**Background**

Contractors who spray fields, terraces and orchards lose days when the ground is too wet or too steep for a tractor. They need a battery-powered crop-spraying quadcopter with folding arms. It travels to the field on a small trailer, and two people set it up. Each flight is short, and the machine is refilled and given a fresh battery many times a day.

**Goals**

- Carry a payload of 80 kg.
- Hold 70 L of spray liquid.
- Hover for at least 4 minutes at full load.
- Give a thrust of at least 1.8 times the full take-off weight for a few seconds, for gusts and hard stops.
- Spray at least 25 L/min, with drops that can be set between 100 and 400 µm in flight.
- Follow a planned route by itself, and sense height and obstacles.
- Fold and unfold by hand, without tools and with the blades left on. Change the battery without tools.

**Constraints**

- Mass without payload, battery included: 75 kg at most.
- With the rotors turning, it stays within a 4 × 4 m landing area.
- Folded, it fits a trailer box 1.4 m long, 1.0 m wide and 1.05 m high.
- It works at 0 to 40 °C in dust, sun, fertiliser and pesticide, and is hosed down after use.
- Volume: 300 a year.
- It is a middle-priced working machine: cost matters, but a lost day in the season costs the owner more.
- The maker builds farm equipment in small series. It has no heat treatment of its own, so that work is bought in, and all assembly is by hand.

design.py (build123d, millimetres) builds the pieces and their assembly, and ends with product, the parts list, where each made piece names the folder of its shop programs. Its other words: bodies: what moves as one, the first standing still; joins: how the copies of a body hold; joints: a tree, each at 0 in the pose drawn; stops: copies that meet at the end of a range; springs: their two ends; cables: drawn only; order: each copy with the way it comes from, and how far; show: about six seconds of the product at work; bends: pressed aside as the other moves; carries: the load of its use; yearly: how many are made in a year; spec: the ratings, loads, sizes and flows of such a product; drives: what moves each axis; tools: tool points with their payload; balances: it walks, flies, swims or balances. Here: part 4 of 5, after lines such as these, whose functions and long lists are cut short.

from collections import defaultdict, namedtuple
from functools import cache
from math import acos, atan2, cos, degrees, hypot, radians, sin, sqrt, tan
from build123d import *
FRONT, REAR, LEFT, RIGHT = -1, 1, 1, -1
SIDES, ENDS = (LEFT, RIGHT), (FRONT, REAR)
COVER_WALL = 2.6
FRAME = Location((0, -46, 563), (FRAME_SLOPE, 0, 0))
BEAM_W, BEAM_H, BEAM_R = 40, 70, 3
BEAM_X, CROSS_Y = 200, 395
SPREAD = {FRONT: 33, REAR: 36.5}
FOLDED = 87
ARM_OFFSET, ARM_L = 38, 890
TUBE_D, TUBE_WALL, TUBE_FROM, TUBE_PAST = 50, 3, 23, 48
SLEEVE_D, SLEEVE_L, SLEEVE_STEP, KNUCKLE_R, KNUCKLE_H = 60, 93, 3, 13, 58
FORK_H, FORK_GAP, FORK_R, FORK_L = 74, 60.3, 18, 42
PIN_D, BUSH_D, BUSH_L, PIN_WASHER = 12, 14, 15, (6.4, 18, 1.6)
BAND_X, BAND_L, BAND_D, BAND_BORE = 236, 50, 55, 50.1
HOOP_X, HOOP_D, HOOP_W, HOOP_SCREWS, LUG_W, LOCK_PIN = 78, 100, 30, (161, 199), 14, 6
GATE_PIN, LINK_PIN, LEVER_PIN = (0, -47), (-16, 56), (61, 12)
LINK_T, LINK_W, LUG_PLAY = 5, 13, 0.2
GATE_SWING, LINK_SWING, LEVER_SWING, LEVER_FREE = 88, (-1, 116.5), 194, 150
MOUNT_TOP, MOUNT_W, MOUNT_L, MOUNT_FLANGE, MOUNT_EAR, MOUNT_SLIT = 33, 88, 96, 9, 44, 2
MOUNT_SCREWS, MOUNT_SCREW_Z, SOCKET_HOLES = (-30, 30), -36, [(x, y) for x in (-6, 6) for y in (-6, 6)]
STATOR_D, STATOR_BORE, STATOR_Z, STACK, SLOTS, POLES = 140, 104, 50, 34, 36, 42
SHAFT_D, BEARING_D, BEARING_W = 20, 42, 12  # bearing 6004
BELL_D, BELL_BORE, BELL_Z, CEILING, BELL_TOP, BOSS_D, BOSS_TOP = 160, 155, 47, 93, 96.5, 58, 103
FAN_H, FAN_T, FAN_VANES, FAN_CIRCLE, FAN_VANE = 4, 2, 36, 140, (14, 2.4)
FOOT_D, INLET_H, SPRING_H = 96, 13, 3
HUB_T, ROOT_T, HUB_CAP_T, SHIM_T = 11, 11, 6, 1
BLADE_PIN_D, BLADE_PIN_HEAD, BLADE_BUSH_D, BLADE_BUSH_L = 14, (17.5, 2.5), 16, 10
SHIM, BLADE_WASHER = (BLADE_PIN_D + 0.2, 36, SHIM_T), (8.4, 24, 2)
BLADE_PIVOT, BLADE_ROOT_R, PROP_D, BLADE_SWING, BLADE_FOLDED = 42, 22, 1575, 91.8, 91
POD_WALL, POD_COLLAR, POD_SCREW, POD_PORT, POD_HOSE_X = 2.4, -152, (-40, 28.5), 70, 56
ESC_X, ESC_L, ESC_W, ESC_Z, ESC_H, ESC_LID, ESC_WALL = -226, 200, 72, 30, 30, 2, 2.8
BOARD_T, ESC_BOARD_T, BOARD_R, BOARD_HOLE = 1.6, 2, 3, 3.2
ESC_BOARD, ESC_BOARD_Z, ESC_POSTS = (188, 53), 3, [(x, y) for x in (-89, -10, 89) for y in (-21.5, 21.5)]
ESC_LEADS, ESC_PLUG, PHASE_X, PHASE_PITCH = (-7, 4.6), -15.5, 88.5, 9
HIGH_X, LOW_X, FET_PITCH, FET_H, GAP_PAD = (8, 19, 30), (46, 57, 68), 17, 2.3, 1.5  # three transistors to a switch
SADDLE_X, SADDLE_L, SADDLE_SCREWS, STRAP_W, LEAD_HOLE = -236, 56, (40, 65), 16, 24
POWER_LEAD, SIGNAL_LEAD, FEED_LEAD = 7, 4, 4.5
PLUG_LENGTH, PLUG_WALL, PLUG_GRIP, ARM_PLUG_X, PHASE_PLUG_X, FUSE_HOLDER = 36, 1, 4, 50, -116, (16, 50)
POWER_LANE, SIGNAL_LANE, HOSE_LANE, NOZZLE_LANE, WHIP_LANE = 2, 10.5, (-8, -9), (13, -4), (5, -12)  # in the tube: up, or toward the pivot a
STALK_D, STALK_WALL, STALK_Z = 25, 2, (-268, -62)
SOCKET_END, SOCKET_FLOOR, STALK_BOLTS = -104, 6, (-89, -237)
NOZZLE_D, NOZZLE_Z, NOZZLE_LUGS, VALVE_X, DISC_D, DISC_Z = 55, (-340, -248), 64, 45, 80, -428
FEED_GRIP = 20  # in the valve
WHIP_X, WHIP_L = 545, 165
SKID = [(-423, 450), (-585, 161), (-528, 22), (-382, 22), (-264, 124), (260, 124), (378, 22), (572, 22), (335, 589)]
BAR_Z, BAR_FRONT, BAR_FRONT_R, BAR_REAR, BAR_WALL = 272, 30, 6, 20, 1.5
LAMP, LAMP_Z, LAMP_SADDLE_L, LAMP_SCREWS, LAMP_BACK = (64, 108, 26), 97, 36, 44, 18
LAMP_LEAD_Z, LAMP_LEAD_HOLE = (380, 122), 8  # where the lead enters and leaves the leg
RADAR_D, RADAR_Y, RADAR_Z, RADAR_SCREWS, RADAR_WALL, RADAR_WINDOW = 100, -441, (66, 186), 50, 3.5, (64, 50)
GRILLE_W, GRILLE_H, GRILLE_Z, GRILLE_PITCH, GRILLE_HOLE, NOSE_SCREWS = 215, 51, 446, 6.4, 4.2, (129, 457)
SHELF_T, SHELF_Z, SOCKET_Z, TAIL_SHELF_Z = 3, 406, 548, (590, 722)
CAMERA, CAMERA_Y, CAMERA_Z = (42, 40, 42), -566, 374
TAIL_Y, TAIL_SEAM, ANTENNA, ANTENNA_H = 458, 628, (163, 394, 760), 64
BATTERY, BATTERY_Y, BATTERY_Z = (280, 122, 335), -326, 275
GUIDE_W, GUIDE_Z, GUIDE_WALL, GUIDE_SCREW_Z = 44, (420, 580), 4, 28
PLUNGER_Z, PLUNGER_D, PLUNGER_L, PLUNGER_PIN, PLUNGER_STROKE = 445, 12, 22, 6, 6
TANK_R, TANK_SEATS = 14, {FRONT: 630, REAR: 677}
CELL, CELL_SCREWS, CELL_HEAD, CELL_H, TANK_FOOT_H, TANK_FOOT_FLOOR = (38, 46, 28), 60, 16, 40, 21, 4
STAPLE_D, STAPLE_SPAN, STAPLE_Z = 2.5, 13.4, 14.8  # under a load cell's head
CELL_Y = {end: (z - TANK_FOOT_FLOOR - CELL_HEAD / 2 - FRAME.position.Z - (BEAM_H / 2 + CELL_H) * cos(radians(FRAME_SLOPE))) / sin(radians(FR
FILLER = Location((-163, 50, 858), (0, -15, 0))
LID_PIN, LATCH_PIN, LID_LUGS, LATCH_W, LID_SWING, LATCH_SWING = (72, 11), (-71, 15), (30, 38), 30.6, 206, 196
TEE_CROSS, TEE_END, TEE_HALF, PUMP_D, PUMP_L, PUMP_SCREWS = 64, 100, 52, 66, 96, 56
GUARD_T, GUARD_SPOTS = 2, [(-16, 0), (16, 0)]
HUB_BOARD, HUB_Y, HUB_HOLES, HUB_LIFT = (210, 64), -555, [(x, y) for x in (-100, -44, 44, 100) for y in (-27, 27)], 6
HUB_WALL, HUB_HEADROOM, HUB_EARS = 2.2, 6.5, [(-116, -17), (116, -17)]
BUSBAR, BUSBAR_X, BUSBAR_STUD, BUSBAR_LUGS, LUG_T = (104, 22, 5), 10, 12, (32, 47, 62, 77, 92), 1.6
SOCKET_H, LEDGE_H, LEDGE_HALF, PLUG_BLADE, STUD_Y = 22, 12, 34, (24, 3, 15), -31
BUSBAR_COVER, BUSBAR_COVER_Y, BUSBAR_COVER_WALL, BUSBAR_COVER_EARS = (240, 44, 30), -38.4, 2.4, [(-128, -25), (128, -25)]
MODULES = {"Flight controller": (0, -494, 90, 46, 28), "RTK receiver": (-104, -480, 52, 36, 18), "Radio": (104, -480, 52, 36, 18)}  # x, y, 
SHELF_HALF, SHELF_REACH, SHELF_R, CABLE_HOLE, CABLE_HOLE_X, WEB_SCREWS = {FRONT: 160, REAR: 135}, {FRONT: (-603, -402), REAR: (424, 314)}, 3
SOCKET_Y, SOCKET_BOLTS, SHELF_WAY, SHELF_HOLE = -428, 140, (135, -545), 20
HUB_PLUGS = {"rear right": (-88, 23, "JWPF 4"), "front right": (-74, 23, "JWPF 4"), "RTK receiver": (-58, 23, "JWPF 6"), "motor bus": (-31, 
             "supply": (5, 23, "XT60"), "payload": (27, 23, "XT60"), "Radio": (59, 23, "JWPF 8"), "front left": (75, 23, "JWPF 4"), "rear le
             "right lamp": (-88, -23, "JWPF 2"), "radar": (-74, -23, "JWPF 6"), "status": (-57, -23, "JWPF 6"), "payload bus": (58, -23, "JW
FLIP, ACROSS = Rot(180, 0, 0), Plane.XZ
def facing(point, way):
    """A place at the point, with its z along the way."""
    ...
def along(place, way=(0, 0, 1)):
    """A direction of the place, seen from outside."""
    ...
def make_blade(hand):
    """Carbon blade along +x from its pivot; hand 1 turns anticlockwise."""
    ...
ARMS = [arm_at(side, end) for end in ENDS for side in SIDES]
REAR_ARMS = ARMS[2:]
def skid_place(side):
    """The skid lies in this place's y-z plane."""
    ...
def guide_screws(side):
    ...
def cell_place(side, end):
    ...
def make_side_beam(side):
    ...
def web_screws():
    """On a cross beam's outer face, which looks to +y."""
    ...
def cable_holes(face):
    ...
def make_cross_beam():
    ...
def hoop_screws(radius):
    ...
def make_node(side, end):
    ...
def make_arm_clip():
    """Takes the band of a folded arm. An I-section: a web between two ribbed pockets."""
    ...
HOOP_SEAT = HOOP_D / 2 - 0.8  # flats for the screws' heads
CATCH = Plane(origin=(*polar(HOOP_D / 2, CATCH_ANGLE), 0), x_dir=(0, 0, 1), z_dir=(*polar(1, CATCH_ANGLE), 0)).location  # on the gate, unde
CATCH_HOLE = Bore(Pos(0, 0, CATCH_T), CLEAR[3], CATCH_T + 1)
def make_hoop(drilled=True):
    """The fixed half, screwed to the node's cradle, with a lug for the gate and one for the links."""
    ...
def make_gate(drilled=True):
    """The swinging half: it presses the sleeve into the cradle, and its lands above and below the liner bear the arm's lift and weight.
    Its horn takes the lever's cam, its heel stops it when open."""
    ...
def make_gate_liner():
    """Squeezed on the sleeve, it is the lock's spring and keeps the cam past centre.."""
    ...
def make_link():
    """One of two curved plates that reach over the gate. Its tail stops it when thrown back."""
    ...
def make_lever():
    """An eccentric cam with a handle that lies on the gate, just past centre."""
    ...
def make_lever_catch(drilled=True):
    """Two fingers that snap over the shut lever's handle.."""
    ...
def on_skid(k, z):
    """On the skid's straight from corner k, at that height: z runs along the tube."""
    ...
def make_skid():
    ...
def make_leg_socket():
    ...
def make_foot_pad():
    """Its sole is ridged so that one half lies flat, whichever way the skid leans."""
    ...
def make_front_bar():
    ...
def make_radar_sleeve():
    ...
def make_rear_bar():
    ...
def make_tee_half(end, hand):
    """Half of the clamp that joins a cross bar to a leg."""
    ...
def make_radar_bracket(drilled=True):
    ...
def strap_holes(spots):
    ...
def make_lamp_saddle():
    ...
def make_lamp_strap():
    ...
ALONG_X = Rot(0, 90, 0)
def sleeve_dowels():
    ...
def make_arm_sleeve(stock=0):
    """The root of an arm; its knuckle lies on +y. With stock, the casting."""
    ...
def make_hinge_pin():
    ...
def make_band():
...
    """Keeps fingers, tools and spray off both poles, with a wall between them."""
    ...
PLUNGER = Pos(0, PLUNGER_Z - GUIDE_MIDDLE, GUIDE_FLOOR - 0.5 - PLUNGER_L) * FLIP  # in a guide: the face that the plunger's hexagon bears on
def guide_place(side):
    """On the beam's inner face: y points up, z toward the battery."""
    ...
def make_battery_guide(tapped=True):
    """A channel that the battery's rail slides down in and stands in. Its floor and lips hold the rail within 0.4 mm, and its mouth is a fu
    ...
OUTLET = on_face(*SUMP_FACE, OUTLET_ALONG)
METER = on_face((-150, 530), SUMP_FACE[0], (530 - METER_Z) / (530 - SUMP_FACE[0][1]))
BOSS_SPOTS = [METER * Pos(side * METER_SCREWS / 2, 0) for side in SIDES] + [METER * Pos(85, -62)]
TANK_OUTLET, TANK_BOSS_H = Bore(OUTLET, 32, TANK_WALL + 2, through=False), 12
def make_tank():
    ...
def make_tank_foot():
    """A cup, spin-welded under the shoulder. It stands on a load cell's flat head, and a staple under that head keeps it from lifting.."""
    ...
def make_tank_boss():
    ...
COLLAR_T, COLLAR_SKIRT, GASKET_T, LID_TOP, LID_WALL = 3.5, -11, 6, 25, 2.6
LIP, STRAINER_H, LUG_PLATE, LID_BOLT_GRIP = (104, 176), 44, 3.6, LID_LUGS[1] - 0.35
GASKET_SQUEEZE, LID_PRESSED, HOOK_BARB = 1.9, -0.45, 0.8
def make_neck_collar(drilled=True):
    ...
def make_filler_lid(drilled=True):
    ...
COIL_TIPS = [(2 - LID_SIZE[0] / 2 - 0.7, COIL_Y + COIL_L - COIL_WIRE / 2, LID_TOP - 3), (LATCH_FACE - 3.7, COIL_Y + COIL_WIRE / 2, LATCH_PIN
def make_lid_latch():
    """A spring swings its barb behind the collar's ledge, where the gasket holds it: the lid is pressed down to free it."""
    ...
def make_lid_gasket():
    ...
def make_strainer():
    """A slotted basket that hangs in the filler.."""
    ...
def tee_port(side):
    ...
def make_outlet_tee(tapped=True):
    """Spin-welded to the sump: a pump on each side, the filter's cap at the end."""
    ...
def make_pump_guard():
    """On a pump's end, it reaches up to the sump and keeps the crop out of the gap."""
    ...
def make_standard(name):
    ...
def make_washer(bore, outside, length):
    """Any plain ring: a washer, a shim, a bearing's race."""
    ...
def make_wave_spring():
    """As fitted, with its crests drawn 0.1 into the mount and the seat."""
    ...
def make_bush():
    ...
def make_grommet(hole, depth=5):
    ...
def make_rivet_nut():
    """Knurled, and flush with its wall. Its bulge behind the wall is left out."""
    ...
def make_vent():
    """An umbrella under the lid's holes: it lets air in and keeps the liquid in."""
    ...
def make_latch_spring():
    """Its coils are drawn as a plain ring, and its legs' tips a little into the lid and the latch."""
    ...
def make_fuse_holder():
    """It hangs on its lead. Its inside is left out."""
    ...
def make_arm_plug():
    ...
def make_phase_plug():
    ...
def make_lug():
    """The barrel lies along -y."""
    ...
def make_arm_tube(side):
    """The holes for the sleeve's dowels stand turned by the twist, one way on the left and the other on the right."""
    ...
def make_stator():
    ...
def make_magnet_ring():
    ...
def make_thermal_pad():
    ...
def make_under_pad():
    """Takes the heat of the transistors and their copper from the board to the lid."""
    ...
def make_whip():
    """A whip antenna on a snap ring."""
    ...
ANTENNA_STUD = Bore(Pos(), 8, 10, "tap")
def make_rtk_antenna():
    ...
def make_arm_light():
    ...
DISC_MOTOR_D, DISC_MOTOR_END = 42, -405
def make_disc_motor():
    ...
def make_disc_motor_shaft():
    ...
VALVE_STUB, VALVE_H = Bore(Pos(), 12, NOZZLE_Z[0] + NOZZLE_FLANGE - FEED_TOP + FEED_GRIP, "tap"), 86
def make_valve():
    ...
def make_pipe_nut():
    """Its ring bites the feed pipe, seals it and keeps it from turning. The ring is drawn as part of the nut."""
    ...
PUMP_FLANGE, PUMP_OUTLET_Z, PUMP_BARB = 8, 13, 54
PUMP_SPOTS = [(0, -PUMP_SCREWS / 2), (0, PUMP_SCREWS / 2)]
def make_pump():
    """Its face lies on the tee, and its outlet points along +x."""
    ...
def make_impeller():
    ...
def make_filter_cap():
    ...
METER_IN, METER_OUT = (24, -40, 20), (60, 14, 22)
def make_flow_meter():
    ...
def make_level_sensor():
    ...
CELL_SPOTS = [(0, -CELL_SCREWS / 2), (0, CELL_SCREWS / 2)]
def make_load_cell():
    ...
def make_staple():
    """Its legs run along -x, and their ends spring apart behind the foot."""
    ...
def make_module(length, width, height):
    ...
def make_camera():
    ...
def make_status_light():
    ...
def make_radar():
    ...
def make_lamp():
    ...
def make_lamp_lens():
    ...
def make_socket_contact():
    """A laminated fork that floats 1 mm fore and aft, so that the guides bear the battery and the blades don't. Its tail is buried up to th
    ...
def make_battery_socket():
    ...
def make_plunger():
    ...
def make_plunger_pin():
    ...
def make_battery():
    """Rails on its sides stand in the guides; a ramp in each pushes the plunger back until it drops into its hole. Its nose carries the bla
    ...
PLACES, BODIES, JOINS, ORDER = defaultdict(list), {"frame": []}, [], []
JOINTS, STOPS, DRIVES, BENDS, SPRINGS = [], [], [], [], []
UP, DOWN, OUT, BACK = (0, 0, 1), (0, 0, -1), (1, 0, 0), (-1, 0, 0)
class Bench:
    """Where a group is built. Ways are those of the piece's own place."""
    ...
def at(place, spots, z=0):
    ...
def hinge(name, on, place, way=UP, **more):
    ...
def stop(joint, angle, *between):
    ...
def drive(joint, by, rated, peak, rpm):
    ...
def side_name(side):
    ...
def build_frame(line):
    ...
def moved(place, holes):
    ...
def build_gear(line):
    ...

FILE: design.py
def build_motor(arm, rotor):
    """Stator carrier, bearings and bell."""
    bench, bell, home = Bench(f"{arm.name} motor", f"{arm.name} arm"), Bench(f"{arm.name} bell", rotor), arm.motor
    carrier = bench.put("Stator carrier", home)
    for z in BEARING_Z[::-1]:
        outer, inner = bench.unit([("Bearing outer ring", None), ("Bearing inner ring", rotor)], home * Pos(0, 0, z), DOWN, 55)
        JOINS.append([outer, carrier, "press"])
        if z == BEARING_Z[1]:
            bench.put("Outer spacer", home * Pos(0, 0, z - BEARING_W), DOWN)
            bench.put("Inner spacer", home * Pos(0, 0, z - BEARING_W), DOWN, body=rotor)
    stator = bench.put("Stator", home, glue=carrier, travel=45)
    can = bell.put("Rotor bell", home)
    magnets = bell.put("Magnet ring", home, DOWN, 45, glue=can)
    shaft = bell.put("Rotor shaft", home, travel=65, press=can)
    bell.put("Inner spacer", home * Pos(0, 0, BEARING_LIP), DOWN, 55)
    bench.take(bell, along(home), 60)
    bench.put("End washer", home * Pos(0, 0, BEARING_Z[0] - END_WASHER[2]), DOWN, body=rotor)
    bench.screws("Button screw M8x16", [home * Pos(0, 0, BEARING_Z[0] - END_WASHER[2]) * FLIP], rotor, glue=shaft)  # threadlocker
    bench.put("Spring seat", home * Pos(0, 0, MOUNT_TOP + SPRING_H), DOWN)
    bench.put("Wave spring", home * Pos(0, 0, MOUNT_TOP), DOWN)  # from the mount, it keeps the outer rings against their lip when their seat is hot
    bench.put("Cooling cover", home * Pos(0, 0, BELL_TOP), body=rotor)
    bench.screws("Button screw M3x10", at(home, FAN_SPOTS, BELL_TOP + FAN_H + FAN_T), rotor)
    hinge(rotor, bench.body, home * Pos(0, 0, BEARING_LIP), (0, 0, arm.hand))
    drive(rotor, [stator, magnets], 22, 46, 2580)  # hover at 140 kg: 1750 rpm, 21 N m; at 148 kg: 1800 rpm, 22.2 N m; 76 kgf for seconds: 2580 rpm, 46 N m
    return bench


def build_controller(arm):
    bench, home = Bench(f"{arm.name} controller", f"{arm.name} arm"), arm.motor * Pos(ESC_X, 0, ESC_Z)
    housing = bench.put("Controller housing", home)
    bench.put("Thermal pad", home, DOWN, glue=housing)  # the pads stick by their own tack
    drive_board = bench.put("Controller board", home * Pos(0, 0, ESC_BOARD_Z), DOWN)
    bench.screws("Button screw M3x6", [p * FLIP for p in at(home, ESC_POSTS, ESC_BOARD_Z)])
    for xs in (HIGH_X, LOW_X):
        bench.put("Under pad", home * Pos(xs[1], 0), DOWN, glue=drive_board)
    # The lid is bedded in sealant. Heat-conducting potting then fills the housing, closes its notches and grips the leads; it is not drawn
    bench.put("Controller lid", home * Pos(0, 0, -ESC_LID), DOWN, glue=housing)
    bench.screws("Button screw M3x8", [p * FLIP for p in at(home, LID_SPOTS, -ESC_LID)])
    return bench


def build_nozzle(arm):
    bench, home, wheel = Bench(f"{arm.name} nozzle", f"{arm.name} arm"), arm.motor, f"{side_name(arm.side)} disc"
    bench.put("Nozzle body", home)
    motor = bench.unit([("Disc motor", None), ("Disc motor shaft", wheel)], home, DOWN, 50)
    bench.screws("Cap screw M3x8", at(home, NOZZLE_SPOTS, NOZZLE_Z[0] + NOZZLE_FLANGE))
    bench.put("Valve", home * Pos(VALVE_X, 0, NOZZLE_Z[0] + NOZZLE_FLANGE), travel=110)
    bench.screws("Thin nut M12x1", [home * Pos(VALVE_X, 0, NOZZLE_Z[0]) * FLIP])
    feed = Bench(f"{arm.name} feed pipe", bench.body)
    feed.put("Pipe nut", home * Pos(VALVE_X, 0, FEED_TOP - FEED_GRIP), crimp=feed.put("Feed pipe", home * Pos(VALVE_X, 0, FEED_TOP)))
    bench.take(feed, along(home, DOWN), FEED_GRIP + 5)
    spinner = Bench(f"{wheel} with shroud", wheel)
    spinner.put("Disc shroud", home * Pos(0, 0, DISC_Z + DISC_VANE_TOP), weld=spinner.put("Spray disc", home * Pos(0, 0, DISC_Z)))
    bench.take(spinner, along(home, DOWN), 30)
    bench.screws("Button screw M4x10", [home * Pos(0, 0, DISC_Z) * FLIP], wheel, glue=motor[1])  # threadlocker
    bench.put("Stalk", home)
    bench.bolts("Button screw M4x40", [home * cross_bolt(STALK_BOLTS[1], NOZZLE_NECK)], NOZZLE_NECK)
    hinge(wheel, bench.body, home * Pos(0, 0, DISC_MOTOR_END))
    drive(wheel, motor, 0.14, 0.3, 20000)  # drops of 55 um at full speed, 300 um at 14 L/min, 500 um at 2200 rpm
    return bench


def build_arm(arm):
    bench, home = Bench(f"{arm.name} arm", f"{arm.name} arm"), arm.motor
    root = arm.hinge * Pos(0, -arm.hand * ARM_OFFSET) * Rot(90 - 90 * arm.hand, 0, 0)
    sleeve = bench.put("Arm sleeve", root)
    for turn in (0, 180):
        bench.put("Hinge bush", arm.hinge * Rot(turn, 0, 0) * Pos(0, 0, KNUCKLE_H / 2), press=sleeve)
    tube = bench.put(f"Arm tube {side_name(arm.side)}", arm.tube, OUT, 80, glue=sleeve)
    for hole in sleeve_dowels():
        bench.put("Dowel 6x8", root * hole.at * Pos(0, 0, -8.3), travel=12, press=sleeve)
    bench.put("Arm plug", arm.tube * Pos(ARM_PLUG_X, 0), BACK, 110)
    bench.put("Sleeve grommet", root * facing((-KNUCKLE_R, 0, 0), BACK), travel=10, press=sleeve)
    band = bench.put("Band", arm.tube * Pos(BAND_X, 0) * ALONG_X, travel=740, glue=tube)
    if arm.end == REAR:
        bench.put("Whip antenna", arm.tube * Pos(WHIP_X, 0), OUT, 420, clamp=tube)
    bench.put("Controller saddle", home * Pos(SADDLE_X, 0), clamp=tube)
    bench.put("Arm grommet", home * Pos(SADDLE_X, 0, ESC_Z - ESC_LID), travel=15, press=tube)
    bench.take(build_controller(arm), along(home), 30)
    for way in (1, -1):
        bench.put("Controller strap", home * Pos(SADDLE_X + way * SADDLE_SCREWS[0] / 2, 0), DOWN, clamp=tube)
    bench.screws("Cap screw M5x45", [hole.at for hole in moved(home * Pos(SADDLE_X, 0), strap_holes(SADDLE_SPOTS))])
    mount = bench.put("Motor mount", home, OUT, 110, clamp=tube)
    for place in at(home, MOUNT_DOWELS, TUBE_D / 2 - TUBE_WALL - 0.5):
        bench.put("Dowel 5x18", place, travel=15, press=mount)
    bench.screws("Cap screw M6x20", [home * facing((x, -11, MOUNT_SCREW_Z), (0, -1, 0)) for x in MOUNT_SCREWS])
    bench.take(build_motor(arm, f"{arm.name} rotor"), along(home), 30)
    bench.screws("Cap screw M6x20", [p * FLIP for p in at(home, FEET, MOUNT_TOP - MOUNT_FLANGE)])
    bench.put("Phase plug", home * Pos(PHASE_PLUG_X, 0, ESC_Z + PHASE_Z))
    if arm.end == REAR:
        bench.put("Stalk socket", home, DOWN)
    else:
        bench.put("Arm light", home * Pos(0, 0, -MOUNT_EAR), DOWN)
    bench.screws("Cap screw M4x14", [p * FLIP for p in at(home, SOCKET_HOLES, -MOUNT_EAR - SOCKET_FLOOR)])
    for hand in (-1, 1):
        bench.put(f"Pod half {'A' if hand > 0 else 'B'}", home, (0, hand, 0), 100)
        bench.by_moves(home, (0, hand * 15, 0), (0, 0, -2.5), (0, hand * 85, 0))  # its collar passes under the controller's screws
        bench.screws("Cap screw M4x10", [home * facing((POD_SCREW[0], hand * (MOUNT_W / 2 + POD_WALL), POD_SCREW[1]), (0, hand, 0))])
    bench.screws("Tapping screw 3.5x13", [home * seat for seat, hole in pod_wells(1)[1:]])
    if arm.end == REAR:
        bench.take(build_nozzle(arm), along(home, DOWN), 60)
        bench.bolts("Button screw M4x40", [home * cross_bolt(STALK_BOLTS[0], STALK_BOSS)], STALK_BOSS)
    return bench, sleeve, band


def hang_arm(line, arm, node, clip):
    """Pins the arm into its node, and fits the hoop lock round its sleeve."""
    bench, sleeve, band = build_arm(arm)
    gate, links, lever, lock = f"{arm.name} gate", f"{arm.name} links", f"{arm.name} lever", arm.lock
    line.take(bench, along(arm.hinge, OUT), 160)
    line.put("Hinge pin", arm.hinge * Pos(0, 0, FORK_H / 2), travel=FORK_H + 5)
    line.put("Pin washer", arm.hinge * FLIP * Pos(0, 0, FORK_H / 2))
    line.screws("Button screw M6x12", [arm.hinge * FLIP * Pos(0, 0, FORK_H / 2 + PIN_WASHER[2])])
    hoop = line.put("Hoop", lock, BACK)
    line.screws("Button screw M5x18", [lock * p for p in hoop_screws(HOOP_SEAT)])
    lined = Bench(f"{arm.name} lined gate", gate)
    leaf = lined.put("Gate", lock)
    liner = lined.put("Gate liner", lock, BACK, glue=leaf)
    catch = lined.put("Lever catch", lock * CATCH)
    lined.screws("Button screw M3x8", [lock * CATCH * CATCH_HOLE.at])
    line.take(lined, along(lock, OUT), 40)
    # Each dowel's holes are centre-punched over its ends
    line.put("Dowel 6x30", lock * Pos(*GATE_PIN, -HOOP_W / 2), (0, 0, arm.hand), 35, gate, press=leaf)
    cam = line.put("Lever", lock, OUT, body=lever)
    plates = [line.put("Link", lock * Pos(0, 0, way * (LUG_W + LUG_PLAY + LINK_T) / 2 - LINK_T / 2), (0, 1, 0), body=links) for way in (1, -1)]
    for pin in (LINK_PIN, LEVER_PIN):
        line.put("Dowel 6x24", lock * Pos(*pin, -12), (0, 0, arm.hand), 30, links, press=plates)
    hinge(links, "frame", lock * Pos(*LINK_PIN), range=list(LINK_SWING), after={lever: LEVER_FREE}, holds_by=[cam, leaf])
    hinge(lever, links, lock * Pos(*LEVER_PIN), range=[0, LEVER_SWING], holds_by=[catch, cam])
    BENDS.append([catch, cam])
    hinge(gate, "frame", lock * Pos(*GATE_PIN), DOWN, range=[0, GATE_SWING], after={lever: LEVER_FREE, links: LINK_SWING[1]}, holds_by=[leaf, cam])
    stop(links, LINK_SWING[1], plates[0], hoop)
    stop(lever, 0, cam, leaf)
    stop(gate, 0, liner, sleeve)
    stop(gate, GATE_SWING, leaf, hoop)
    hinge(bench.body, "frame", arm.hinge, (0, 0, arm.hand), range=[0, fold_angle(arm)], after=before_folding(arm), holds_by=[sleeve, liner])
    stop(bench.body, 0, sleeve, node)
    stop(bench.body, fold_angle(arm), band, clip)


def fold_angle(arm):
    return SPREAD[arm.end] + FOLDED


def unlocked(arm):
    return {f"{arm.name} lever": LEVER_FREE, f"{arm.name} links": LINK_SWING[1], f"{arm.name} gate": GATE_SWING}


def blades_folded(arm):
    return {f"{arm.name} blade {k + 1}": way * BLADE_FOLDED for k, way in enumerate((1, -1))}


def before_folding(arm):
    """A rear arm folds over the front arm of its side."""
    front = ARMS[SIDES.index(arm.side)]
    return ({} if arm is front else before_folding(front) | {f"{front.name} arm": fold_angle(front)}) | unlocked(arm) | blades_folded(arm)


def fit_propeller(line, arm):
    rotor, home = f"{arm.name} rotor", arm.motor
    pinned = Bench(f"{arm.name} pinned hub", rotor)
    hub = pinned.put("Blade hub", home * Pos(0, 0, BOSS_TOP))
    pins = [pinned.put("Blade pin", place, DOWN, press=hub) for place in at(home, PIVOT_SPOTS, BOSS_TOP)]
    line.take(pinned, along(home), 40)
    for k, way in enumerate((1, -1)):
        name, pivot = f"{arm.name} blade {k + 1}", home * Rot(0, 0, 90 * way) * Pos(BLADE_PIVOT, 0)
        bushed = Bench(f"bushed {name}", name)
        blade = bushed.put("Blade CCW" if arm.hand > 0 else "Blade CW", pivot * Pos(0, 0, ROOT_Z))
        bushed.put("Blade bush", pivot * Pos(0, 0, ROOT_Z - BLADE_BUSH_L / 2), travel=15, glue=blade)
        line.put("Shim", pivot * Pos(0, 0, HUB_Z), body=rotor)
        line.take(bushed, along(home), 40)
        shim = line.put("Shim", pivot * Pos(0, 0, ROOT_Z + ROOT_T / 2), body=rotor)
        hinge(name, rotor, pivot * Pos(0, 0, ROOT_Z), range=[-BLADE_SWING, BLADE_SWING], holds_by=[shim, blade])
        for angle in (-BLADE_SWING, BLADE_SWING):
            stop(name, angle, blade, hub)
    line.put("Hub cap", home * Pos(0, 0, HUB_TOP - HUB_CAP_T), body=rotor)
    line.screws("Button screw M6x40", at(home, HUB_SPOTS, HUB_TOP), rotor)
    for pin, place in zip(pins, at(home, PIVOT_SPOTS, HUB_TOP)):
        line.put("Blade washer", place, body=rotor)
        line.screws("Button screw M8x16", [place * Pos(0, 0, BLADE_WASHER[2])], rotor, glue=pin)  # threadlocker


SHELF_TOP = SHELF_Z + SHELF_T
BATTERY_SOCKET = Pos(0, SOCKET_Y, SOCKET_Z + SHELF_T)
HUB_PLACE = Pos(0, HUB_Y, SHELF_TOP + HUB_LIFT)
XT60_PITCH = 7.2
FEED_FUSE = HUB_PLACE * Pos(HUB_PLUGS["supply"][0] + XT60_PITCH / 2, HUB_PLUGS["supply"][1], 70)


def lug_place(side, k):
    return BATTERY_SOCKET * Pos(side * (BUSBAR_X + BUSBAR_LUGS[k]), STUD_Y, LEDGE_H + BUSBAR[2])


def fit_shelf(line, name, end):
    shelf = line.put(name, Pos(), along(cross_place(end), (0, 1, 0)), 160)
    line.screws("Button screw M4x12", [cross_place(end) * p * Pos(0, 0, SHELF_T) for p in web_screws()])
    line.rivet_nuts(shelf_nuts(end), shelf)
    for place in cable_holes(1):
        line.put("Grommet", cross_place(end) * place * Pos(0, 0, SHELF_T), travel=20, press=shelf)
    return shelf


def build_nose(line):
    shelf = fit_shelf(line, "Nose shelf", FRONT)
    for place in both_sides([SHELF_WAY], SHELF_TOP):
        line.put("Small grommet", place, press=shelf)
    line.put("Camera", Pos(0, CAMERA_Y, CAMERA_Z), DOWN)
    line.screws("Button screw M3x8", at(Pos(), CAMERA_SPOTS, SHELF_TOP))
    for name, (x, y, *size) in MODULES.items():
        line.put(name, Pos(x, y, SHELF_TOP), travel=20)
        line.screws("Button screw M4x12", at(Pos(), MODULE_SPOTS[name], SHELF_TOP + 3))
    hub = Bench("hub")
    hub.put("Hub case", HUB_PLACE * Pos(0, 0, -HUB_LIFT))
    hub.put("Hub board", HUB_PLACE, DOWN)
    hub.screws("Tapping screw 2.9x6.5", [p * FLIP for p in at(HUB_PLACE, HUB_HOLES)])
    line.take(hub, UP, 40)
    line.screws("Button screw M4x12", at(HUB_PLACE, HUB_EARS, EAR_T - HUB_LIFT))
    contacts = [line.new("Socket contact", BATTERY_SOCKET * Pos(side * STUD_X, 0)) for side in SIDES]
    line.step([line.new("Battery socket", BATTERY_SOCKET), *contacts], UP, 40)
    line.screws("Button screw M4x12", at(BATTERY_SOCKET, [(side * SOCKET_BOLTS / 2, 0) for side in SIDES], 4))
    for side in SIDES:
        bar = BATTERY_SOCKET * Pos(side * BUSBAR_X, STUD_Y, LEDGE_H) * Rot(0, 0, 90 - 90 * side)
        line.put("Busbar", bar)
        line.screws("Thin nut M8", [bar * Pos(BUSBAR_STUD, 0, BUSBAR[2])])
        for k in range(len(BUSBAR_LUGS)):
            line.put("Cable lug", lug_place(side, k))
            line.screws("Button screw M5x8", [lug_place(side, k) * Pos(0, 0, LUG_T)])
    line.put("Busbar cover", BATTERY_SOCKET)
    line.screws("Button screw M4x12", at(BATTERY_SOCKET, BUSBAR_COVER_EARS, EAR_T))
    line.put("Feed fuse", FEED_FUSE)
    tray = line.put("Nose tray", Pos(), DOWN, 160)
    line.screws("Button screw M4x12", NOSE_SEATS)
    face = Bench("grille")
    grille = face.put("Grille", GRILLE_PLACE)
    face.put("Status light", GRILLE_PLACE * Pos(0, 0, -GRILLE_WALL), DOWN, glue=grille)
    line.take(face, UP, 60)
    JOINS.append([grille, tray, "glue"])
    line.put("Nose cover", Pos(), along(FRAME), 220)
    line.screws("Button screw M4x12", COVER_SEATS)
    line.screws("Tapping screw 3.5x13", nose_screws())


def build_tail(line):
    fit_shelf(line, "Tail shelf", REAR)
    line.put("Junction box", JUNCTION)
    line.screws("Button screw M4x12", at(JUNCTION, [(side * (JUNCTION_SIZE[0] / 2 + 6), 0) for side in SIDES], 3))
    line.put("Tail tray", Pos(), DOWN, 120)
    line.screws("Button screw M4x12", TAIL_SEATS)
    cover = Bench("tail cover")
    cover.put("Tail cover", Pos())
    for place in both_sides([ANTENNA[:2]], ANTENNA[2]):
        cover.put("RTK antenna", place)
        cover.screws("Thin nut M8", [place * Pos(0, 0, -COVER_WALL) * FLIP])
    line.take(cover, UP, 150)
    line.screws("Button screw M4x12", TAIL_TOP_SEATS)


def pump_place(side):
    return OUTLET * Plane(origin=tee_port(side).position, x_dir=(0, 1, 0), z_dir=(side, 0, 0)).location


def build_tank(line):
    bench, feet = Bench("tank"), {}
    tank = bench.put("Tank", Pos())
    for side in SIDES:
        for end in ENDS:
            seat = FRAME * cell_place(side, end)
            cell, head = line.put("Load cell", seat), (seat * Pos(0, 0, CELL_H)).position
            line.screws("Button screw M4x12", at(seat, CELL_SPOTS, 4))
            place = Pos(head.X, head.Y, TANK_SEATS[end]) * FLIP * Rot(0, 0, 90 - 90 * side)
            feet[bench.put("Tank foot", place, weld=tank, rests=cell)] = place
    for place in BOSS_SPOTS:
        bench.put("Tank boss", place, weld=tank)
    bench.put("Flow meter", METER * Pos(0, 0, TANK_BOSS_H))
    bench.put("Level sensor", BOSS_SPOTS[2] * Pos(0, 0, TANK_BOSS_H))
    bench.screws("Tapping screw 4.2x13", [p * Pos(0, 0, TANK_BOSS_H + 4) for p in BOSS_SPOTS])
    bench.put("Outlet tee", OUTLET, weld=tank)
    for side in SIDES:
        pump, wheel = Bench(f"{side_name(side)} pump"), f"{side_name(side)} impeller"
        drive(wheel, pump.unit([("Pump", None), ("Impeller", wheel)], pump_place(side)), 0.16, 0.3, 9000)
        pump.put("O-ring 30x2", pump_place(side) * Pos(0, 0, 0.78), DOWN)
        bench.take(pump, (side, 0, 0), 30)
        bench.screws("Tapping screw 4.2x19", at(pump_place(side), PUMP_SPOTS, PUMP_FLANGE))
        bench.put("Pump guard", pump_place(side) * Pos(0, 0, PUMP_L + GUARD_T / 2) * Rot(90 - 90 * side, 0, 0) * Pos(0, 0, -GUARD_T / 2), (0, 0, side))
        bench.screws("Button screw M4x10", at(pump_place(side), GUARD_SPOTS, PUMP_L + GUARD_T))
        hinge(wheel, "frame", pump_place(side) * Pos(0, 0, 25))
    cap = Bench("filter")
    cap.put("Filter cap", OUTLET * Pos(0, 0, TEE_END))
    cap.put("O-ring 36x2", OUTLET * Pos(0, 0, TEE_END + 0.78), DOWN, 80)
    bench.take(cap, along(OUTLET), 80)
    collar = bench.put("Neck collar", FILLER, weld=tank)  # on a hot plate
    gasket = bench.put("Lid gasket", FILLER * Pos(0, 0, COLLAR_T), press=collar)  # stretched round the lip
    bench.put("Strainer", FILLER * Pos(0, 0, COLLAR_T), travel=60, rests=collar)
    vented = Bench("vented lid", "lid")
    lid = vented.put("Filler lid", FILLER)
    vented.put("Vent", FILLER * Pos(0, 0, LID_TOP), DOWN, 25, snap=lid)
    bench.take(vented, along(FILLER), 40)
    latch = bench.put("Lid latch", FILLER, BACK, body="latch")
    bench.by_moves(FILLER, (0, 0, -1.2), (-40, 0, 0))
    spring = bench.put("Latch spring", FILLER, BACK, body="lid")
    SPRINGS.append({"copy": spring} | {word: [body, list((FILLER * Pos(tip)).position)] for word, body, tip in zip(("from", "to"), ("lid", "latch"), COIL_TIPS)})
    pins = [FILLER * facing((x, 0, z), (0, 1, 0)) for x, z in (LID_PIN, LATCH_PIN)]
    for pin, body in zip(pins, ("frame", "lid")):
        bench.bolts("Button screw M4x45", [pin * Pos(0, 0, LID_BOLT_GRIP / 2)], LID_BOLT_GRIP, body)
    hinge("lid", "frame", pins[0], range=[LID_PRESSED, LID_SWING], after={"latch": 60}, holds_by=[latch, collar])
    hinge("latch", "lid", pins[1], range=[0, LATCH_SWING], after={"lid": LID_PRESSED}, holds_by=[latch, collar])
    BENDS.append([gasket, lid])
    stop("lid", LID_SWING, lid, tank)
    stop("latch", 0, latch, collar)
    stop("latch", LATCH_SWING, latch, lid)
    line.take(bench, UP, 520)
    for foot, place in feet.items():
        line.put("Tank staple", place * Pos(0, 0, STAPLE_Z), OUT, 45, snap=foot)


def build_aircraft():
    line = Bench("aircraft")
    nodes, clips = build_frame(line)
    guides, drawn_back = [], {}
    for side in SIDES:
        guides.append(line.put("Battery guide", guide_place(side)))
        line.screws("Button screw M5x12", [FRAME * p * Pos(0, 0, GUIDE_WALL) for p in guide_screws(side)], travel=30)
        catch, seat = f"{side_name(side)} battery catch", guide_place(side) * PLUNGER
        barrel, pin = line.unit([("Plunger", None), ("Plunger pin", catch)], seat)
        JOINTS.append({"name": catch, "type": "slide", "on": "frame", "moves": catch, "at": list(seat.position), "axis": list(along(seat)), "range": [0, PLUNGER_STROKE], "holds_by": [barrel, pin]})
        for end in (0, PLUNGER_STROKE):
            stop(catch, end, pin, barrel)
        drawn_back[pin] = list(along(seat) * PLUNGER_STROKE)
    for arm in ARMS:
        hang_arm(line, arm, nodes[arm.side, arm.end], clips[arm.side, arm.end])
    build_nose(line)
    build_tail(line)
    build_gear(line)
    build_tank(line)
    for arm in ARMS:
        fit_propeller(line, arm)
    line.put("Battery", Pos(0, BATTERY_Y, BATTERY_Z), travel=400, rests=guides)
    line.steps[-1]["aside"] = drawn_back
    ORDER.extend(line.steps)


build_aircraft()


# ---------------------------------------------------------------- cables and hoses
RED, BLACK_LEAD, HOSE = "red rubber", "black rubber", "clear"
WORLD, CABLES = Location(), []


def cable(d, finish, *legs):
    """Legs are (body, place, corner, ...); each corner is rounded to 3.3 diameters."""
    corners = [(body, (place * Pos(p)).position) for body, place, *points in legs for p in points]
    ways = [(b - a).normalized() for (_, a), (_, b) in zip(corners, corners[1:])]
    points = [(*corners[0], ways[0])]
    for (body, p), before, after in zip(corners[1:], ways, ways[1:]):
        reach = 3.3 * d * tan(radians(before.get_angle(after)) / 2)
        points += [(body, p - before * reach, before), (body, p + after * reach, after)]
    points.append((*corners[-1], ways[-1]))
    points = [p for p, last in zip(points, [None, *points]) if not last or (p[1] - last[1]).length > 1.5]
    CABLES.append({"d": d, "finish": finish, "through": [[body, [round(v, 2) for v in p], [round(v, 4) for v in way]] for body, p, way in points]})


def on_frame(side, *points):
    return ("frame", FRAME, *[(side * x, y, z) for x, y, z in points])


def in_nose(side, *points):
    return ("frame", WORLD, *[(side * x, y, z) for x, y, z in points])


def from_plug(name, rise=30, across=0):
    x, y, _ = HUB_PLUGS[name]
    return ("frame", HUB_PLACE, (x + across, y, BOARD_T + 6), (x + across, y, rise))

def into_frame(side, x, y, z):
    """Through the front cross beam's hole at (x, z) from its middle, and out along the beam at y."""
    return on_frame(side, (CABLE_HOLE_X + x, -CROSS_Y - 56, z), (CABLE_HOLE_X + x, -CROSS_Y + y, z))


def down_the_beam(side, x, y, z, end):
    return on_frame(side, (BEAM_X + x, -CROSS_Y + y, z), (BEAM_X + x, end, z))


def into_arm(arm, y, z, end, start=20 - ARM_L):
    """Into the sleeve, y toward the pivot, and out to x = end from the motor."""
    return (f"{arm.name} arm", arm.motor, (start, arm.hand * y, z), (end, arm.hand * y, z))


def plug_ends(x):
    return x + PLUG_GRIP, x + PLUG_LENGTH - PLUG_GRIP


def to_controller(arm, d, finish, hole, lane, start, pad):
    """From the nose to the plug in the arm's root, and from there to the controller's board."""
    (x, y, z), (across, up), body = hole, lane, f"{arm.name} arm"
    way = [on_frame(arm.side, (BEAM_X + 22, -CROSS_Y + y / 2 + 5, z))] if arm.end == FRONT else [down_the_beam(arm.side, y - 5, y, z, CROSS_Y - 40 - y)]
    plug_in, plug_out = plug_ends(ARM_PLUG_X - ARM_L)
    cable(d, finish, *start, into_frame(arm.side, x, y, z), *way, into_arm(arm, across, up, plug_in))
    cable(d, finish, into_arm(arm, across, up, ESC_X + pad, plug_out), (body, arm.motor, (ESC_X + pad, arm.hand * across, ESC_Z + ESC_BOARD_Z)))


def wire_arm(arm):
    body, level = f"{arm.name} arm", 4 * arm.end
    for pole, finish in ((LEFT, RED), (RIGHT, BLACK_LEAD)):
        k = 1 + (arm.end == REAR) + 2 * (arm.side == pole)
        lug = ("frame", lug_place(pole, k), (0, -17, 4.5), (0, -58 - 8 * (arm.side != pole), 4.5))
        to_controller(arm, POWER_LEAD, finish, (4 * pole, 5 - 4 * pole, level), (ESC_LEADS[1] * pole * arm.hand, POWER_LANE), [lug], ESC_LEADS[0])
    to_controller(arm, SIGNAL_LEAD, BLACK_LEAD, (0, 5, 2.5 * level), (0, SIGNAL_LANE), [from_plug(arm.name, 44)], ESC_PLUG)
    for y in PHASE_WAYS:
        plug_in, plug_out = [(x, y, ESC_Z + PHASE_Z) for x in plug_ends(PHASE_PLUG_X)]
        cable(POWER_LEAD, BLACK_LEAD, (body, arm.motor, (ESC_X + PHASE_X, y, ESC_Z + PHASE_Z), plug_in))
        cable(POWER_LEAD, BLACK_LEAD, (body, arm.motor, plug_out, (-69, y, ESC_Z + PHASE_Z), (-61, y, STATOR_Z - 5)))
    if arm.end == FRONT:
        cable(3, BLACK_LEAD, (body, arm.motor, (ESC_X + ESC_PLUG, 3, ESC_Z + ESC_BOARD_Z), (ESC_X + ESC_PLUG, 0, 14), (64, 0, 14), (64, -24, -30), (12, -24, -32), (12, -24, -MOUNT_EAR)))


def junction(side, x, y):
    """Out of the junction box's side and down to the rear cross beam's hole at (x, y) from its middle."""
    place = cross_place(REAR)
    return ("frame", place, (side * JUNCTION_SIZE[0] / 2, BEAM_W / 2 + 14, 66 + y), (side * 76, BEAM_W / 2 + 14, 66 + y), (side * (CABLE_HOLE_X + x), BEAM_W / 2 + 44, 30 + y), (side * (CABLE_HOLE_X + x), BEAM_W / 2 + 44, y))


def reversed_leg(leg):
    return (*leg[:2], *leg[:1:-1])


def wire_spray(arm):
    side, body, home, pump = arm.side, f"{arm.name} arm", arm.motor, pump_place(arm.side)
    valve_top = NOZZLE_Z[0] + NOZZLE_FLANGE + VALVE_H
    cable(12, HOSE, ("frame", pump, (PUMP_BARB, 0, PUMP_OUTLET_Z), (PUMP_BARB + 28, 0, PUMP_OUTLET_Z)),
          ("frame", METER * Pos(0, 0, TANK_BOSS_H), (side * METER_IN[0], METER_IN[1] - 30, METER_IN[2]), (side * METER_IN[0], *METER_IN[1:])))
    cable(12, HOSE, ("frame", METER * Pos(0, 0, TANK_BOSS_H), (side * METER_OUT[0], *METER_OUT[1:]), (side * 188, *METER_OUT[1:])),
          on_frame(side, (188, -90, -46), (188, 288, -46), (CABLE_HOLE_X - 4, 330, 0), (CABLE_HOLE_X - 7, CROSS_Y + 11, 0), (BEAM_X + 34, CROSS_Y - 14, 6)),
          into_arm(arm, *HOSE_LANE, SADDLE_X + 40), (body, home, (SADDLE_X + 140, 0, 8), (POD_HOSE_X, 0, 8), (POD_HOSE_X, 0, -80), (VALVE_X, 0, valve_top + 40), (VALVE_X, 0, valve_top)))
    cable(5, BLACK_LEAD, junction(side, 4, -7), on_frame(side, (CABLE_HOLE_X + 4, CROSS_Y + 4, -7), (170, CROSS_Y + 2, -10), (BEAM_X + 34, CROSS_Y - 18, -4)), into_arm(arm, *NOZZLE_LANE, SADDLE_X + 80),
          (body, home, (SADDLE_X + 180, 0, -12), (68, 0, -12), (62, -26, -4), (50, -32, -36), (2, -23, -33), (0, -14.5, -49), (0, -4, -63), (7, 0, -82), (7, 0, STALK_Z[0] + 10), (0, 0, STALK_Z[0] - 10), (0, 0, NOZZLE_Z[0] + 40)))
    cable(2.5, BLACK_LEAD, (body, home, (14, 15.5, NOZZLE_Z[0] - 18), (VALVE_X - 10, 30, NOZZLE_Z[0] - 18), (VALVE_X, 28, NOZZLE_Z[0] + 44), (VALVE_X, 14, NOZZLE_Z[0] + 44)))
    under_beam = lambda x, z, end: on_frame(side, (CABLE_HOLE_X + x, 352, z), (178 - x, 306, -40 - z), (178 - x, end, -40 - z))
    cable(5, BLACK_LEAD, junction(side, 8, 1), under_beam(8, 1, 300)[:-1], on_frame(side, (200, 270, -40), (200, -70, -40)), in_nose(side, (176, -140, 330)),
          ("frame", pump, (-PUMP_D / 2 - 40, 0, 110), (-PUMP_D / 2 - 40, 0, 64), (-PUMP_D / 2 - 12, 0, 64)))
    sensor = [in_nose(side, (150, -175, 420)), ("frame", BOSS_SPOTS[2], (34, -27, 6), (14, -27, 6))] if side == LEFT else [in_nose(side, (120, -190, 425)), ("frame", METER, (-60, -16, 34), (-40, -16, 34))]
    cable(3, BLACK_LEAD, junction(side, 4, 8), on_frame(side, (CABLE_HOLE_X + 4, 356, 8), (176, 312, -38), (208, 280, -38), (208, -80, -38)), *sensor)
    for end in ENDS:
        x = -1 + 2 * end
        cable(2.5, BLACK_LEAD, junction(side, x, 10), on_frame(side, (CABLE_HOLE_X + x, 345, 10), (177.5, 300, 24 + 2 * end), (177.5, CELL_Y[end] + 40, 24 + 2 * end), (177.5, CELL_Y[end] + 20, 46), (BEAM_X - CELL[0] / 2, CELL_Y[end] + 12, 46)))


def wire_avionics():
    for pole, finish in ((LEFT, RED), (RIGHT, BLACK_LEAD)):
        bypass = [] if pole == LEFT else [("frame", FEED_FUSE, (-14, 0, FUSE_HOLDER[1] + 20), (-14, 0, -10))]
        cable(FEED_LEAD, finish, ("frame", lug_place(pole, 0), (0, -17, 4.5), (0, -56, 4.5)), *bypass, reversed_leg(from_plug("supply", 148 if pole == LEFT else 34, pole * XT60_PITCH / 2)))
    for name, (x, y, length, width, height) in MODULES.items():
        for plug, across in [(name, -x / 8)] if x else [(name, -14), ("motor bus", -31)]:
            cable(SIGNAL_LEAD, BLACK_LEAD, from_plug(plug, 52), ("frame", Pos(x, y, SHELF_TOP), (across, -6, 58), (across, -6, height)))
    for name, d, side in (("payload", 6, LEFT), ("payload bus", 4, RIGHT)):
        cable(d, BLACK_LEAD, from_plug(name, 70), into_frame(side, -9.2, 4, 0), on_frame(side, (150, -CROSS_Y + 4, -14)), down_the_beam(side, -3, 4, -14, CROSS_Y - 4), on_frame(side, (150, CROSS_Y - 4, -17), (CABLE_HOLE_X - 5, CROSS_Y - 2, -6)),
              reversed_leg(junction(side, -5, -6)))
    for side in SIDES:
        receiver, radio, rear = MODULES["RTK receiver"], MODULES["Radio"], REAR_ARMS[side == RIGHT]
        out_of = lambda module: ("frame", Pos(*module[:2], SHELF_TOP), (12 * side, -12, module[4]), (12 * side, -12, 66))
        cable(3, BLACK_LEAD, out_of(receiver), into_frame(side, 10.4, -6, 0), on_frame(side, (150, -CROSS_Y - 6, 19)), down_the_beam(side, 8, -6, 19, CROSS_Y + 8), on_frame(side, (150, CROSS_Y + 8, 19), (CABLE_HOLE_X + 9, CROSS_Y + 8, 4), (CABLE_HOLE_X + 9, CROSS_Y + 44, 4)),
              in_nose(side, (*ANTENNA[:2], 690), (*ANTENNA[:2], ANTENNA[2] - ANTENNA_STUD.depth)))
        cable(3, BLACK_LEAD, out_of(radio), into_frame(side, 6, -2, 9), on_frame(side, (150, -CROSS_Y - 2, 15)), down_the_beam(side, 2, -2, 15, CROSS_Y - 42), into_arm(rear, *WHIP_LANE, WHIP_X - ARM_L - 50),
              (f"{rear.name} arm", rear.tube, (WHIP_X, 0, -10), (WHIP_X, 0, -TUBE_D / 2)))
        leg = lambda k, z, out, aside=0: ("frame", skid_place(side) * on_skid(k, z), (aside, out, 0))
        cable(3.5, BLACK_LEAD, from_plug(f"{side_name(side)} lamp"), in_nose(side, (SHELF_WAY[0], SHELF_WAY[1] - 3, 446), (SHELF_WAY[0], SHELF_WAY[1] - 3, 392), (124, -472, 390)),
              leg(0, LAMP_LEAD_Z[0], 28), leg(0, LAMP_LEAD_Z[0], 0), leg(0, BAR_Z - 25, 0, 7), leg(0, SKID[1][1] + 18, 0), leg(1, SKID[1][1] - 16, 0), leg(1, LAMP_LEAD_Z[1], 0), leg(1, LAMP_LEAD_Z[1], LAMP_BACK))
    cable(3.5, BLACK_LEAD, from_plug("radar", 38), in_nose(RIGHT, (SHELF_WAY[0], SHELF_WAY[1] + 3, 454), (SHELF_WAY[0], SHELF_WAY[1] + 3, 388), (0, RADAR_Y, 370), (0, RADAR_Y, RADAR_Z[1])))
    cable(3.5, BLACK_LEAD, from_plug("camera", 38), in_nose(LEFT, (SHELF_WAY[0], SHELF_WAY[1] + 3, 454), (SHELF_WAY[0], SHELF_WAY[1] + 3, 388), (0, CAMERA_Y + 40, CAMERA_Z + 6), (0, CAMERA_Y + CAMERA[1] / 2, CAMERA_Z + 6)))
    cable(3, BLACK_LEAD, from_plug("status", GRILLE_Z - HUB_PLACE.position.Z), ("frame", GRILLE_PLACE, (-44, 0, -GRILLE_WALL - 6)))


for arm in ARMS:
    wire_arm(arm)
for arm in REAR_ARMS:
    wire_spray(arm)
wire_avionics()


if __name__ == "__main__":
    assembly = Compound(children=[
        *[p * make_cross_beam() for p in PLACES["Cross beam"]],  # Cross beam
        *[p * make_side_beam(LEFT) for p in PLACES["Side beam left"]],  # Side beam left
        *[p * make_side_beam(RIGHT) for p in PLACES["Side beam right"]],  # Side beam right
        *[p * make_node(LEFT, FRONT) for p in PLACES["Node front left"]],  # Node front left
        *[p * make_node(RIGHT, FRONT) for p in PLACES["Node front right"]],  # Node front right
        *[p * make_node(LEFT, REAR) for p in PLACES["Node rear left"]],  # Node rear left
        *[p * make_node(RIGHT, REAR) for p in PLACES["Node rear right"]],  # Node rear right
        *[p * make_arm_clip() for p in PLACES["Arm clip"]],  # Arm clip
        *[p * make_battery_guide() for p in PLACES["Battery guide"]],  # Battery guide
        *[p * make_skid() for p in PLACES["Skid"]],  # Skid
        *[p * make_leg_socket() for p in PLACES["Leg socket"]],  # Leg socket
        *[p * make_foot_pad() for p in PLACES["Foot pad"]],  # Foot pad
        *[p * make_lamp_saddle() for p in PLACES["Lamp saddle"]],  # Lamp saddle
        *[p * make_lamp_strap() for p in PLACES["Lamp strap"]],  # Lamp strap
        *[p * make_front_bar() for p in PLACES["Front bar"]],  # Front bar
        *[p * make_rear_bar() for p in PLACES["Rear bar"]],  # Rear bar
        *[p * make_radar_sleeve() for p in PLACES["Radar sleeve"]],  # Radar sleeve
        *[p * make_radar_bracket() for p in PLACES["Radar bracket"]],  # Radar bracket
        *[p * make_tee_half(FRONT, 1) for p in PLACES["Front tee A"]],  # Front tee A
        *[p * make_tee_half(FRONT, -1) for p in PLACES["Front tee B"]],  # Front tee B
        *[p * make_tee_half(REAR, 1) for p in PLACES["Rear tee A"]],  # Rear tee A
        *[p * make_tee_half(REAR, -1) for p in PLACES["Rear tee B"]],  # Rear tee B
        *[p * make_arm_sleeve() for p in PLACES["Arm sleeve"]],  # Arm sleeve
        *[p * make_hinge_pin() for p in PLACES["Hinge pin"]],  # Hinge pin
        *[p * make_band() for p in PLACES["Band"]],  # Band
        *[p * make_hoop() for p in PLACES["Hoop"]],  # Hoop
        *[p * make_gate() for p in PLACES["Gate"]],  # Gate
        *[p * make_gate_liner() for p in PLACES["Gate liner"]],  # Gate liner
        *[p * make_link() for p in PLACES["Link"]],  # Link
        *[p * make_lever() for p in PLACES["Lever"]],  # Lever
        *[p * make_lever_catch() for p in PLACES["Lever catch"]],  # Lever catch
        *[p * make_controller_saddle() for p in PLACES["Controller saddle"]],  # Controller saddle
        *[p * make_controller_strap() for p in PLACES["Controller strap"]],  # Controller strap
        *[p * make_controller_housing() for p in PLACES["Controller housing"]],  # Controller housing
        *[p * make_controller_board() for p in PLACES["Controller board"]],  # Controller board
        *[p * make_controller_lid() for p in PLACES["Controller lid"]],  # Controller lid
        *[p * make_motor_mount() for p in PLACES["Motor mount"]],  # Motor mount
        *[p * make_stator_carrier() for p in PLACES["Stator carrier"]],  # Stator carrier
        *[p * make_outer_spacer() for p in PLACES["Outer spacer"]],  # Outer spacer
        *[p * make_spring_seat() for p in PLACES["Spring seat"]],  # Spring seat
        *[p * make_inner_spacer() for p in PLACES["Inner spacer"]],  # Inner spacer
        *[p * make_rotor_bell() for p in PLACES["Rotor bell"]],  # Rotor bell
        *[p * make_rotor_shaft() for p in PLACES["Rotor shaft"]],  # Rotor shaft
        *[p * make_end_washer() for p in PLACES["End washer"]],  # End washer
        *[p * make_cooling_cover() for p in PLACES["Cooling cover"]],  # Cooling cover
        *[p * make_blade_hub() for p in PLACES["Blade hub"]],  # Blade hub
        *[p * make_hub_cap() for p in PLACES["Hub cap"]],  # Hub cap
        *[p * make_blade_pin() for p in PLACES["Blade pin"]],  # Blade pin
        *[p * make_pod_half(1) for p in PLACES["Pod half A"]],  # Pod half A
        *[p * make_pod_half(-1) for p in PLACES["Pod half B"]],  # Pod half B
        *[p * make_stalk_socket() for p in PLACES["Stalk socket"]],  # Stalk socket
        *[p * make_stalk() for p in PLACES["Stalk"]],  # Stalk
        *[p * make_nozzle_body() for p in PLACES["Nozzle body"]],  # Nozzle body
        *[p * make_feed_pipe() for p in PLACES["Feed pipe"]],  # Feed pipe
        *[p * make_spray_disc() for p in PLACES["Spray disc"]],  # Spray disc
        *[p * make_disc_shroud() for p in PLACES["Disc shroud"]],  # Disc shroud
        *[p * make_shelf(FRONT) for p in PLACES["Nose shelf"]],  # Nose shelf
        *[p * make_hub_board() for p in PLACES["Hub board"]],  # Hub board
        *[p * make_hub_case() for p in PLACES["Hub case"]],  # Hub case
        *[p * make_busbar() for p in PLACES["Busbar"]],  # Busbar
        *[p * make_busbar_cover() for p in PLACES["Busbar cover"]],  # Busbar cover
        *[p * make_nose_tray() for p in PLACES["Nose tray"]],  # Nose tray
        *[p * make_grille() for p in PLACES["Grille"]],  # Grille
        *[p * make_nose_cover() for p in PLACES["Nose cover"]],  # Nose cover
        *[p * make_shelf(REAR) for p in PLACES["Tail shelf"]],  # Tail shelf
        *[p * make_tail_tray() for p in PLACES["Tail tray"]],  # Tail tray
        *[p * make_tail_cover() for p in PLACES["Tail cover"]],  # Tail cover
        *[p * make_tank() for p in PLACES["Tank"]],  # Tank
        *[p * make_tank_foot() for p in PLACES["Tank foot"]],  # Tank foot
        *[p * make_tank_boss() for p in PLACES["Tank boss"]],  # Tank boss
        *[p * make_outlet_tee() for p in PLACES["Outlet tee"]],  # Outlet tee
        *[p * make_pump_guard() for p in PLACES["Pump guard"]],  # Pump guard
        *[p * make_neck_collar() for p in PLACES["Neck collar"]],  # Neck collar
        *[p * make_lid_gasket() for p in PLACES["Lid gasket"]],  # Lid gasket
        *[p * make_strainer() for p in PLACES["Strainer"]],  # Strainer
        *[p * make_filler_lid() for p in PLACES["Filler lid"]],  # Filler lid
        *[p * make_lid_latch() for p in PLACES["Lid latch"]],  # Lid latch
        *[p * make_arm_tube(LEFT) for p in PLACES["Arm tube left"]],  # Arm tube left
        *[p * make_arm_tube(RIGHT) for p in PLACES["Arm tube right"]],  # Arm tube right
        *[p * make_blade(1) for p in PLACES["Blade CCW"]],  # Blade CCW
        *[p * make_blade(-1) for p in PLACES["Blade CW"]],  # Blade CW
        *[p * make_bush() for p in PLACES["Hinge bush"]],  # Hinge bush
        *[p * make_washer(*PIN_WASHER) for p in PLACES["Pin washer"]],  # Pin washer
        *[p * make_washer(*SHIM) for p in PLACES["Shim"]],  # Shim
        *[p * make_washer(BLADE_PIN_D + 0.04, BLADE_BUSH_D, BLADE_BUSH_L) for p in PLACES["Blade bush"]],  # Blade bush
        *[p * make_washer(*BLADE_WASHER) for p in PLACES["Blade washer"]],  # Blade washer
        *[p * make_washer(27.06, BEARING_D, BEARING_W) for p in PLACES["Bearing outer ring"]],  # Bearing outer ring
        *[p * make_washer(SHAFT_D, 27, BEARING_W) for p in PLACES["Bearing inner ring"]],  # Bearing inner ring
        *[p * make_wave_spring() for p in PLACES["Wave spring"]],  # Wave spring
        *[p * make_stator() for p in PLACES["Stator"]],  # Stator
        *[p * make_magnet_ring() for p in PLACES["Magnet ring"]],  # Magnet ring
        *[p * make_thermal_pad() for p in PLACES["Thermal pad"]],  # Thermal pad
        *[p * make_under_pad() for p in PLACES["Under pad"]],  # Under pad
        *[p * make_whip() for p in PLACES["Whip antenna"]],  # Whip antenna
        *[p * make_arm_light() for p in PLACES["Arm light"]],  # Arm light
        *[p * make_disc_motor() for p in PLACES["Disc motor"]],  # Disc motor
        *[p * make_disc_motor_shaft() for p in PLACES["Disc motor shaft"]],  # Disc motor shaft
        *[p * make_valve() for p in PLACES["Valve"]],  # Valve
        *[p * make_pipe_nut() for p in PLACES["Pipe nut"]],  # Pipe nut
        *[p * make_lamp() for p in PLACES["Lamp"]],  # Lamp
        *[p * make_lamp_lens() for p in PLACES["Lamp lens"]],  # Lamp lens
        *[p * make_radar() for p in PLACES["Radar"]],  # Radar
        *[p * make_camera() for p in PLACES["Camera"]],  # Camera
        *[p * make_module(*MODULES["Flight controller"][2:]) for p in PLACES["Flight controller"]],  # Flight controller
        *[p * make_module(*MODULES["RTK receiver"][2:]) for p in PLACES["RTK receiver"]],  # RTK receiver
        *[p * make_module(*MODULES["Radio"][2:]) for p in PLACES["Radio"]],  # Radio
        *[p * make_module(*JUNCTION_SIZE) for p in PLACES["Junction box"]],  # Junction box
        *[p * make_rivet_nut() for p in PLACES["Rivet nut"]],  # Rivet nut
        *[p * make_vent() for p in PLACES["Vent"]],  # Vent
        *[p * make_latch_spring() for p in PLACES["Latch spring"]],  # Latch spring
        *[p * make_battery_socket() for p in PLACES["Battery socket"]],  # Battery socket
        *[p * make_lug() for p in PLACES["Cable lug"]],  # Cable lug
        *[p * make_fuse_holder() for p in PLACES["Feed fuse"]],  # Feed fuse
        *[p * make_arm_plug() for p in PLACES["Arm plug"]],  # Arm plug
        *[p * make_phase_plug() for p in PLACES["Phase plug"]],  # Phase plug
        *[p * make_status_light() for p in PLACES["Status light"]],  # Status light
        *[p * make_rtk_antenna() for p in PLACES["RTK antenna"]],  # RTK antenna
        *[p * make_load_cell() for p in PLACES["Load cell"]],  # Load cell
        *[p * make_staple() for p in PLACES["Tank staple"]],  # Tank staple
        *[p * make_flow_meter() for p in PLACES["Flow meter"]],  # Flow meter
        *[p * make_level_sensor() for p in PLACES["Level sensor"]],  # Level sensor
        *[p * make_pump() for p in PLACES["Pump"]],  # Pump
        *[p * make_impeller() for p in PLACES["Impeller"]],  # Impeller
        *[p * make_filter_cap() for p in PLACES["Filter cap"]],  # Filter cap
        *[p * make_battery() for p in PLACES["Battery"]],  # Battery
        *[p * make_plunger() for p in PLACES["Plunger"]],  # Plunger
        *[p * make_plunger_pin() for p in PLACES["Plunger pin"]],  # Plunger pin
        *[p * make_socket_contact() for p in PLACES["Socket contact"]],  # Socket contact
        *[p * make_grommet(CABLE_HOLE) for p in PLACES["Grommet"]],  # Grommet
        *[p * make_grommet(SHELF_HOLE) for p in PLACES["Small grommet"]],  # Small grommet
        *[p * make_grommet(LEAD_HOLE, 11) for p in PLACES["Arm grommet"]],  # Arm grommet
        *[p * make_grommet(TUBE_D - 2 * TUBE_WALL) for p in PLACES["Sleeve grommet"]],  # Sleeve grommet
        *[p * make_grommet(LAMP_LEAD_HOLE, 3) for p in PLACES["Leg grommet"]],  # Leg grommet
        *[p * make_standard("Button screw M3x6") for p in PLACES["Button screw M3x6"]],  # Button screw M3x6
        *[p * make_standard("Button screw M3x8") for p in PLACES["Button screw M3x8"]],  # Button screw M3x8
        *[p * make_standard("Button screw M3x10") for p in PLACES["Button screw M3x10"]],  # Button screw M3x10
        *[p * make_standard("Button screw M4x10") for p in PLACES["Button screw M4x10"]],  # Button screw M4x10
        *[p * make_standard("Button screw M4x12") for p in PLACES["Button screw M4x12"]],  # Button screw M4x12
        *[p * make_standard("Button screw M4x16") for p in PLACES["Button screw M4x16"]],  # Button screw M4x16
        *[p * make_standard("Button screw M4x40") for p in PLACES["Button screw M4x40"]],  # Button screw M4x40
        *[p * make_standard("Button screw M4x45") for p in PLACES["Button screw M4x45"]],  # Button screw M4x45
        *[p * make_standard("Button screw M5x8") for p in PLACES["Button screw M5x8"]],  # Button screw M5x8
        *[p * make_standard("Button screw M5x12") for p in PLACES["Button screw M5x12"]],  # Button screw M5x12
        *[p * make_standard("Button screw M5x18") for p in PLACES["Button screw M5x18"]],  # Button screw M5x18
        *[p * make_standard("Button screw M6x10") for p in PLACES["Button screw M6x10"]],  # Button screw M6x10
        *[p * make_standard("Button screw M6x12") for p in PLACES["Button screw M6x12"]],  # Button screw M6x12
        *[p * make_standard("Button screw M6x40") for p in PLACES["Button screw M6x40"]],  # Button screw M6x40
        *[p * make_standard("Button screw M8x16") for p in PLACES["Button screw M8x16"]],  # Button screw M8x16
        *[p * make_standard("Cap screw M3x8") for p in PLACES["Cap screw M3x8"]],  # Cap screw M3x8
        *[p * make_standard("Cap screw M4x10") for p in PLACES["Cap screw M4x10"]],  # Cap screw M4x10
        *[p * make_standard("Cap screw M4x14") for p in PLACES["Cap screw M4x14"]],  # Cap screw M4x14
        *[p * make_standard("Cap screw M5x14") for p in PLACES["Cap screw M5x14"]],  # Cap screw M5x14
        *[p * make_standard("Cap screw M5x30") for p in PLACES["Cap screw M5x30"]],  # Cap screw M5x30
        *[p * make_standard("Cap screw M5x45") for p in PLACES["Cap screw M5x45"]],  # Cap screw M5x45
